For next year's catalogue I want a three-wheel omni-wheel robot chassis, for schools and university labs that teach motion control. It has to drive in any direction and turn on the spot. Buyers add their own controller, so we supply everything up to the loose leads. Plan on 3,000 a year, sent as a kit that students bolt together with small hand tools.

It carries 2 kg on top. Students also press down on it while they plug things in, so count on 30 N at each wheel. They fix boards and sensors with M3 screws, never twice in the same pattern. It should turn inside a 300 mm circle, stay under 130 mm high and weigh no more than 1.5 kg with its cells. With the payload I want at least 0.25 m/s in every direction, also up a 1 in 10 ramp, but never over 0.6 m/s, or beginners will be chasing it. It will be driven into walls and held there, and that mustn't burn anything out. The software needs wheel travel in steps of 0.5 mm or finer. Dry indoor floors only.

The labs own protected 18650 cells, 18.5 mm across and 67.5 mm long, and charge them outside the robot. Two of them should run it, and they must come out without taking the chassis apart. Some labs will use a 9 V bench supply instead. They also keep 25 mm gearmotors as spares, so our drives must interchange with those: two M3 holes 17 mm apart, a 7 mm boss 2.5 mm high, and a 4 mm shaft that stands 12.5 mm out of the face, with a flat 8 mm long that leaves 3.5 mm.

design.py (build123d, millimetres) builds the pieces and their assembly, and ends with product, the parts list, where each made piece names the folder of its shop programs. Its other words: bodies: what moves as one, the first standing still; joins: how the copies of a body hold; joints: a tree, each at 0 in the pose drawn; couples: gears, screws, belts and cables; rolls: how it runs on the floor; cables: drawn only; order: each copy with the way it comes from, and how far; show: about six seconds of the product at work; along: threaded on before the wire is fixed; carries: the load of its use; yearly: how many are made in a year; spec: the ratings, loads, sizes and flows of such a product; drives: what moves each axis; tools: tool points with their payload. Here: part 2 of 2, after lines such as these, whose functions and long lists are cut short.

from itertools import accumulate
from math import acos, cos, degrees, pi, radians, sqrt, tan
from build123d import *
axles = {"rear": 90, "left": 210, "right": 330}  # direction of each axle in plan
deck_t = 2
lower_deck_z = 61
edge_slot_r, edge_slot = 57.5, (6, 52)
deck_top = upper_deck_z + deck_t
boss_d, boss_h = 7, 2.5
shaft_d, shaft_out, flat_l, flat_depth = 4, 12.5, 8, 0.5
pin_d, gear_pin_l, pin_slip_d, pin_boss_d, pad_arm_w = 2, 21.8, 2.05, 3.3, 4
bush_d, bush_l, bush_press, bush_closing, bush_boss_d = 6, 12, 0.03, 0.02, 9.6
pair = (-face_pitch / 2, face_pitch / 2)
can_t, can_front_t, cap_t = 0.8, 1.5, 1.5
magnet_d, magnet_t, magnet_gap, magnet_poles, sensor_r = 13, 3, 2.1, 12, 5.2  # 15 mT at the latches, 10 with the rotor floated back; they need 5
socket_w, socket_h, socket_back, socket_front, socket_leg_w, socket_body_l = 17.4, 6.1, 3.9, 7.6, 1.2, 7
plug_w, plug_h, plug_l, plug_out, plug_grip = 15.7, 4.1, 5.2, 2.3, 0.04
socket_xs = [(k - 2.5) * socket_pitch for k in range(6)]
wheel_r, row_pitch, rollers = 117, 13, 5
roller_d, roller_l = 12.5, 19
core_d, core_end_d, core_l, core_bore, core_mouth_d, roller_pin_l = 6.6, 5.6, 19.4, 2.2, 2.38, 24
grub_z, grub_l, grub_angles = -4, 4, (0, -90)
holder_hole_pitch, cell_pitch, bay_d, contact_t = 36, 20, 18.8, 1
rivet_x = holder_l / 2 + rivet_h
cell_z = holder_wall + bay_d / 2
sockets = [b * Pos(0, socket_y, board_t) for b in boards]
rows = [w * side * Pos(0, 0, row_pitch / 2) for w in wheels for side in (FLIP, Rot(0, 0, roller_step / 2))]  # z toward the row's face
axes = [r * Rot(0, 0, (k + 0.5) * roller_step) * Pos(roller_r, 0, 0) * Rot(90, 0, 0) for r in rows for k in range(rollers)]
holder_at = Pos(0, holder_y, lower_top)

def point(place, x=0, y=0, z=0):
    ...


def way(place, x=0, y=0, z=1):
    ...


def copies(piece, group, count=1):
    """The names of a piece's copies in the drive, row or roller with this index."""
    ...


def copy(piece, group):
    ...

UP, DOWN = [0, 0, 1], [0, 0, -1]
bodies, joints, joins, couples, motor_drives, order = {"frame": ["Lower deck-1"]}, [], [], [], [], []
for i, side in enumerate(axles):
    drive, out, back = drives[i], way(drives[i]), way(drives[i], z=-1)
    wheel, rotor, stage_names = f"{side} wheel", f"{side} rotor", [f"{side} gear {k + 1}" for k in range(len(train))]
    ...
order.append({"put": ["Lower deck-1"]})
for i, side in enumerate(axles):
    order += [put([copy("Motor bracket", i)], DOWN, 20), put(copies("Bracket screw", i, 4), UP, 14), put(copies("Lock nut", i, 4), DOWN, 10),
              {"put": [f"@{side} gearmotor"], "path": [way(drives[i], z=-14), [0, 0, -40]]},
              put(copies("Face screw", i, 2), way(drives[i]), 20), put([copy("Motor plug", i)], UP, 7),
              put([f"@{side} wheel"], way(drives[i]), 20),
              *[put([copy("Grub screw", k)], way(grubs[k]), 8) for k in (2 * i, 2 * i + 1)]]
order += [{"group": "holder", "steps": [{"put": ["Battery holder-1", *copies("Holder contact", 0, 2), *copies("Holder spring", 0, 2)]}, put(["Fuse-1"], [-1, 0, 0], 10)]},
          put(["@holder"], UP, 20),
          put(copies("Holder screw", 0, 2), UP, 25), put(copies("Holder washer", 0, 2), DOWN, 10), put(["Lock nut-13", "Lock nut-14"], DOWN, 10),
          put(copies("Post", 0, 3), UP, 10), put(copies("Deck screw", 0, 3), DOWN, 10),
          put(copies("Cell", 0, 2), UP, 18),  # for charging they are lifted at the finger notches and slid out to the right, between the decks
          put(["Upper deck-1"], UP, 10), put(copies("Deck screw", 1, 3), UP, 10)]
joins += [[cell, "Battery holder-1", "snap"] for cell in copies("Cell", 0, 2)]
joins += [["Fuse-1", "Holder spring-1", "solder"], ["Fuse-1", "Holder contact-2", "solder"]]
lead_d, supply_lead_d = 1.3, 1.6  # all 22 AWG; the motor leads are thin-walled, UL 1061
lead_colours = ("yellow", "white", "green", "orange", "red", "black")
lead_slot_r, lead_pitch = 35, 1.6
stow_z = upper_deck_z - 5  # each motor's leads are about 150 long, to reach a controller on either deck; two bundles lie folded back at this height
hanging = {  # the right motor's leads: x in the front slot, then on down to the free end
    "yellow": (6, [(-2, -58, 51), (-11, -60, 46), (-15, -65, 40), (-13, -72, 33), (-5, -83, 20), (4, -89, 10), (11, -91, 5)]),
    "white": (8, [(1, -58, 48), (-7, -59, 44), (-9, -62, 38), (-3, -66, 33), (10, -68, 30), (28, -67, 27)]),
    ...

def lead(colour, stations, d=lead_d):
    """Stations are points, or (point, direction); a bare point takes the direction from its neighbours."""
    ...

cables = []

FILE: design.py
for i, (side, angle) in enumerate(axles.items()):
    for k, colour in enumerate(lead_colours):
        radial, r = Rot(0, 0, angle), lead_slot_r + k * lead_pitch + (2 if side == "right" else 0)
        stations = [(point(sockets[i], socket_xs[k], socket_front + plug_out, socket_h / 2), UP), (point(radial, r, 0, lower_deck_z + deck_t / 2), way(radial, 0.2, -0.5))]
        if side == "right":  # over the lower deck and down through the front slot
            x, ends = hanging[colour]
            stations += [(31 + 1.3 * k, -35 - 0.9 * k, 70), (x + 13 - k, -49 - 0.5 * k, 70), ((x + 1, -edge_slot_r, lower_deck_z + deck_t / 2), [-0.7, -0.4, -1]), *ends]
        elif side == "left":  # these and the rear leads end between the decks
            stations += [point(radial, r + 5, -7, 74), point(radial, r + 4, -14, 86), point(radial, r - 2, -21, 99),
                         point(radial, r - 6, -16, stow_z - 1), point(radial, r - 14, 2, stow_z), point(radial, r - 42, 52, stow_z)]
        else:
            stations += [point(radial, r + 5, -9, 74), point(radial, r + 5, -20, 84), point(radial, r, -34, 94),
                         point(radial, r - 4, -39, 102), point(radial, r - 9, -31, stow_z), point(radial, r - 17, -15, stow_z), point(radial, r - 21, 30, stow_z)]
        cables.append(lead(colour, stations))
for colour, y, z, end in (("red", cell_pitch / 2, 24, -40), ("black", -cell_pitch / 2, 18, -50)):  # round to the front, clear of the cells; the ends are staggered
    cables.append(lead(colour, [(point(holder_at, rivet_x, y, cell_z), [1, 0, 0]), (point(holder_at, rivet_x + 9, y - 9, cell_z + 3), [0, -1, 0.3]),
                                (point(holder_at, rivet_x - 4, -33, z), [-1, 0, 0]), point(holder_at, end, -33, z)], supply_lead_d))


def sideways(travel):
    """The base moves along x without turning, and the rollers take up the travel along each axle."""
    share = -degrees(travel / (roller_d / 2)) / (2 * rollers)
    return {"roll": travel, **{f"roller {k + 1}": round(share * way(rows[k // rollers])[0]) for k in range(len(axes))}}


MOTOR = "brushed DC motor, size 370, 9 V 1.2 A 11200 rpm, 3.2 A stalled, with rear shaft, both ends knurled"
HOLDER = "battery holder for two 18650 cells"
SHEET = {"material": "structural steel S355", "finish": "black paint"}  # the paint is a powder coat
DOWEL = {"material": "bearing steel 100Cr6", "finish": "steel"}
STEEL_GEAR = {"material": "alloy steel 42CrMo4", "finish": "blackened steel"}

product = {
    "name": "Three-wheel omni-wheel robot chassis",
    "yearly": 3000,
    "pieces": {
        "Lower deck": {"folder": "lower_deck", **SHEET},
        "Upper deck": {"folder": "upper_deck", **SHEET},
        "Motor bracket": {"folder": "motor_bracket", **SHEET},
        "Post": {"folder": "post", "material": "brass C360", "finish": "brass"},
        "Rear plate": {"folder": "rear_plate", "material": "zinc", "finish": "zinc steel"},
        "Front plate": {"folder": "front_plate", "material": "zinc", "finish": "zinc steel"},
        "Gearbox sleeve": {"folder": "gearbox_sleeve", "material": "stainless steel 304", "finish": "stainless steel"},
        "Motor pinion": {"folder": "motor_pinion", "material": "brass C360", "finish": "brass"},
        "First gear": {"folder": "first_gear", **STEEL_GEAR},
        "Second gear": {"folder": "second_gear", **STEEL_GEAR},
        "Middle gear": {"folder": "middle_gear", **STEEL_GEAR},
        "Fourth gear": {"folder": "fourth_gear", **STEEL_GEAR},
        "Last gear": {"folder": "last_gear", **STEEL_GEAR},
        "Output shaft": {"folder": "output_shaft", "material": "alloy steel 42CrMo4", "finish": "steel"},
        "Encoder board": {"folder": "encoder_board", "material": "FR4", "finish": "green plastic"},
        "Wheel hub": {"folder": "wheel_hub", "material": "aluminium 6061-T6", "finish": "aluminium"},
        "Hub counterpiece": {"folder": "hub_counterpiece", "material": "aluminium 6061-T6", "finish": "aluminium"},
        "Carrier face": {"folder": "carrier_face", "material": "PA6", "finish": "#62666e plastic"},
        "Carrier back": {"folder": "carrier_back", "material": "PA6", "finish": "#62666e plastic"},
        "Roller core": {"folder": "roller_core", "material": "PA6", "finish": "#62666e plastic"},
        "Roller tyre": {"folder": "roller_tyre", "material": "TPE", "finish": "black rubber"},
        "Motor can": {"bought": MOTOR, "material": "steel", "finish": "zinc steel", "grams": 18,
                      "threads": [{"male": False, "d": 2, "pitch": 0.4, "from": [x, 0, 0], "to": [x, 0, -can_front_t]} for x in pair]},
        "Motor magnet": {"bought": MOTOR, "material": "ferrite", "finish": "dark grey plastic", "grams": 6},
        "Motor end cap": {"bought": MOTOR, "material": "PA6", "finish": "black plastic", "grams": 2},
        "Motor brush": {"bought": MOTOR, "material": "brass", "finish": "brass", "grams": 0.3},
        "Motor rotor": {"bought": MOTOR, "material": "steel", "finish": "steel", "grams": 12},
        "Motor winding": {"bought": MOTOR, "material": "copper", "finish": "copper", "grams": 7},
        "Output bush": {"bought": f"oiled sintered bronze bush {shaft_d} x {bush_d} x {bush_l}, flange {boss_d} x {boss_h}", "material": "sintered bronze", "finish": "bronze", "grams": 1.4},
        "Encoder magnet": {"bought": f"encoder magnet disc 13 x 3, {magnet_poles} poles, bore 2", "material": "bonded ferrite", "finish": "#3a302e plastic", "grams": 1.4},
        "Encoder socket": {"bought": "JST XH socket S6B-XH-A-1, 6 pins, 3 A", "material": "PA6", "finish": "white plastic", "grams": 0.9},
        "Motor plug": {"bought": "JST XH plug XHP-6, 6 pins, 3 A", "material": "PA6", "finish": "white plastic", "grams": 0.6},
        "Battery holder": {"bought": HOLDER, "material": "PP", "finish": "black plastic", "grams": 14},
        "Holder contact": {"bought": HOLDER, "material": "brass", "finish": "nickel", "grams": 0.3},
        "Holder spring": {"bought": HOLDER, "material": "spring steel", "finish": "nickel", "grams": 0.4},
        "Cell": {"bought": "18650 lithium-ion battery cell 3.7 V 2.6 Ah with protection circuit and PTC thermistor", "material": "steel", "finish": "#1c2233 plastic", "grams": 46},
        "Fuse": {"bought": "resettable PTC fuse, radial, 5 A 16 V, with sleeved legs", "material": "polymer", "finish": "#d9a520 plastic", "grams": 0.6},
        "Roller pin": {"bought": f"hardened dowel pin {pin_d} x {roller_pin_l}, ISO 8734", **DOWEL, "grams": 0.59},
        "Gear pin": {"bought": f"hardened needle roller {pin_d} x {gear_pin_l}, DIN 5402-3", **DOWEL, "grams": 0.54},
        "Shaft clip": {"bought": "DIN6799 3.2"},
        "Deck screw": {"bought": "ISO7045 M3x6 with thread lock", "finish": "nickel"},
        "Bracket screw": {"bought": "ISO7045 M3x10", "finish": "nickel"},
        "Face screw": {"bought": "ISO7380 M3x6 with thread lock", "finish": "nickel"},
        "Motor screw": {"bought": "ISO10642 M2x4 with thread lock"},
        "Gearbox screw": {"bought": "ISO10642 M2x8 with thread lock"},
        "Grub screw": {"bought": f"ISO4026 M3x{grub_l} with thread lock"},
        "Lug screw": {"bought": "TAPPING 1.7x8", "finish": "nickel"},
        "Clamp screw": {"bought": "ISO7380 M2.5x12 with thread lock", "finish": "nickel"},
        "Holder screw": {"bought": "ISO10642 M3x10", "finish": "nickel"},
        "Holder washer": {"bought": "ISO7089 M3"},
        "Lock nut": {"bought": "ISO10511 M3"},
    },
    "bodies": bodies,
    "joins": joins,
    "joints": joints,
    "couples": couples,
    "drives": motor_drives,
    "rolls": {"along": [1, 0, 0], "wheels": [[f"{side} wheel", *copies("Roller tyre", i, 2 * rollers)] for i, side in enumerate(axles)]},
    "tools": [{"on": "Upper deck-1", "at": [0, 0, deck_top], "payload_kg": 2}],
    "carries": [{"on": ["Upper deck-1"], "newtons": 20}],
    "cables": cables,
    "order": order,
    "show": [{"move": sideways(250), "seconds": 1.5}, {"move": sideways(-250), "seconds": 3}, {"move": sideways(0), "seconds": 1.5}],
    "spec": {
        "grams": 1165 + 2 * 46,
        "size": [None, None, 115],  # to the upper deck; three screw heads stand 2.4 higher
        "volts": 7.4,
        "loads": [{"on": copy("Wheel hub", i), "newtons": 30, "way": UP} for i in range(len(axles))],  # 3 kg a wheel
    },
}
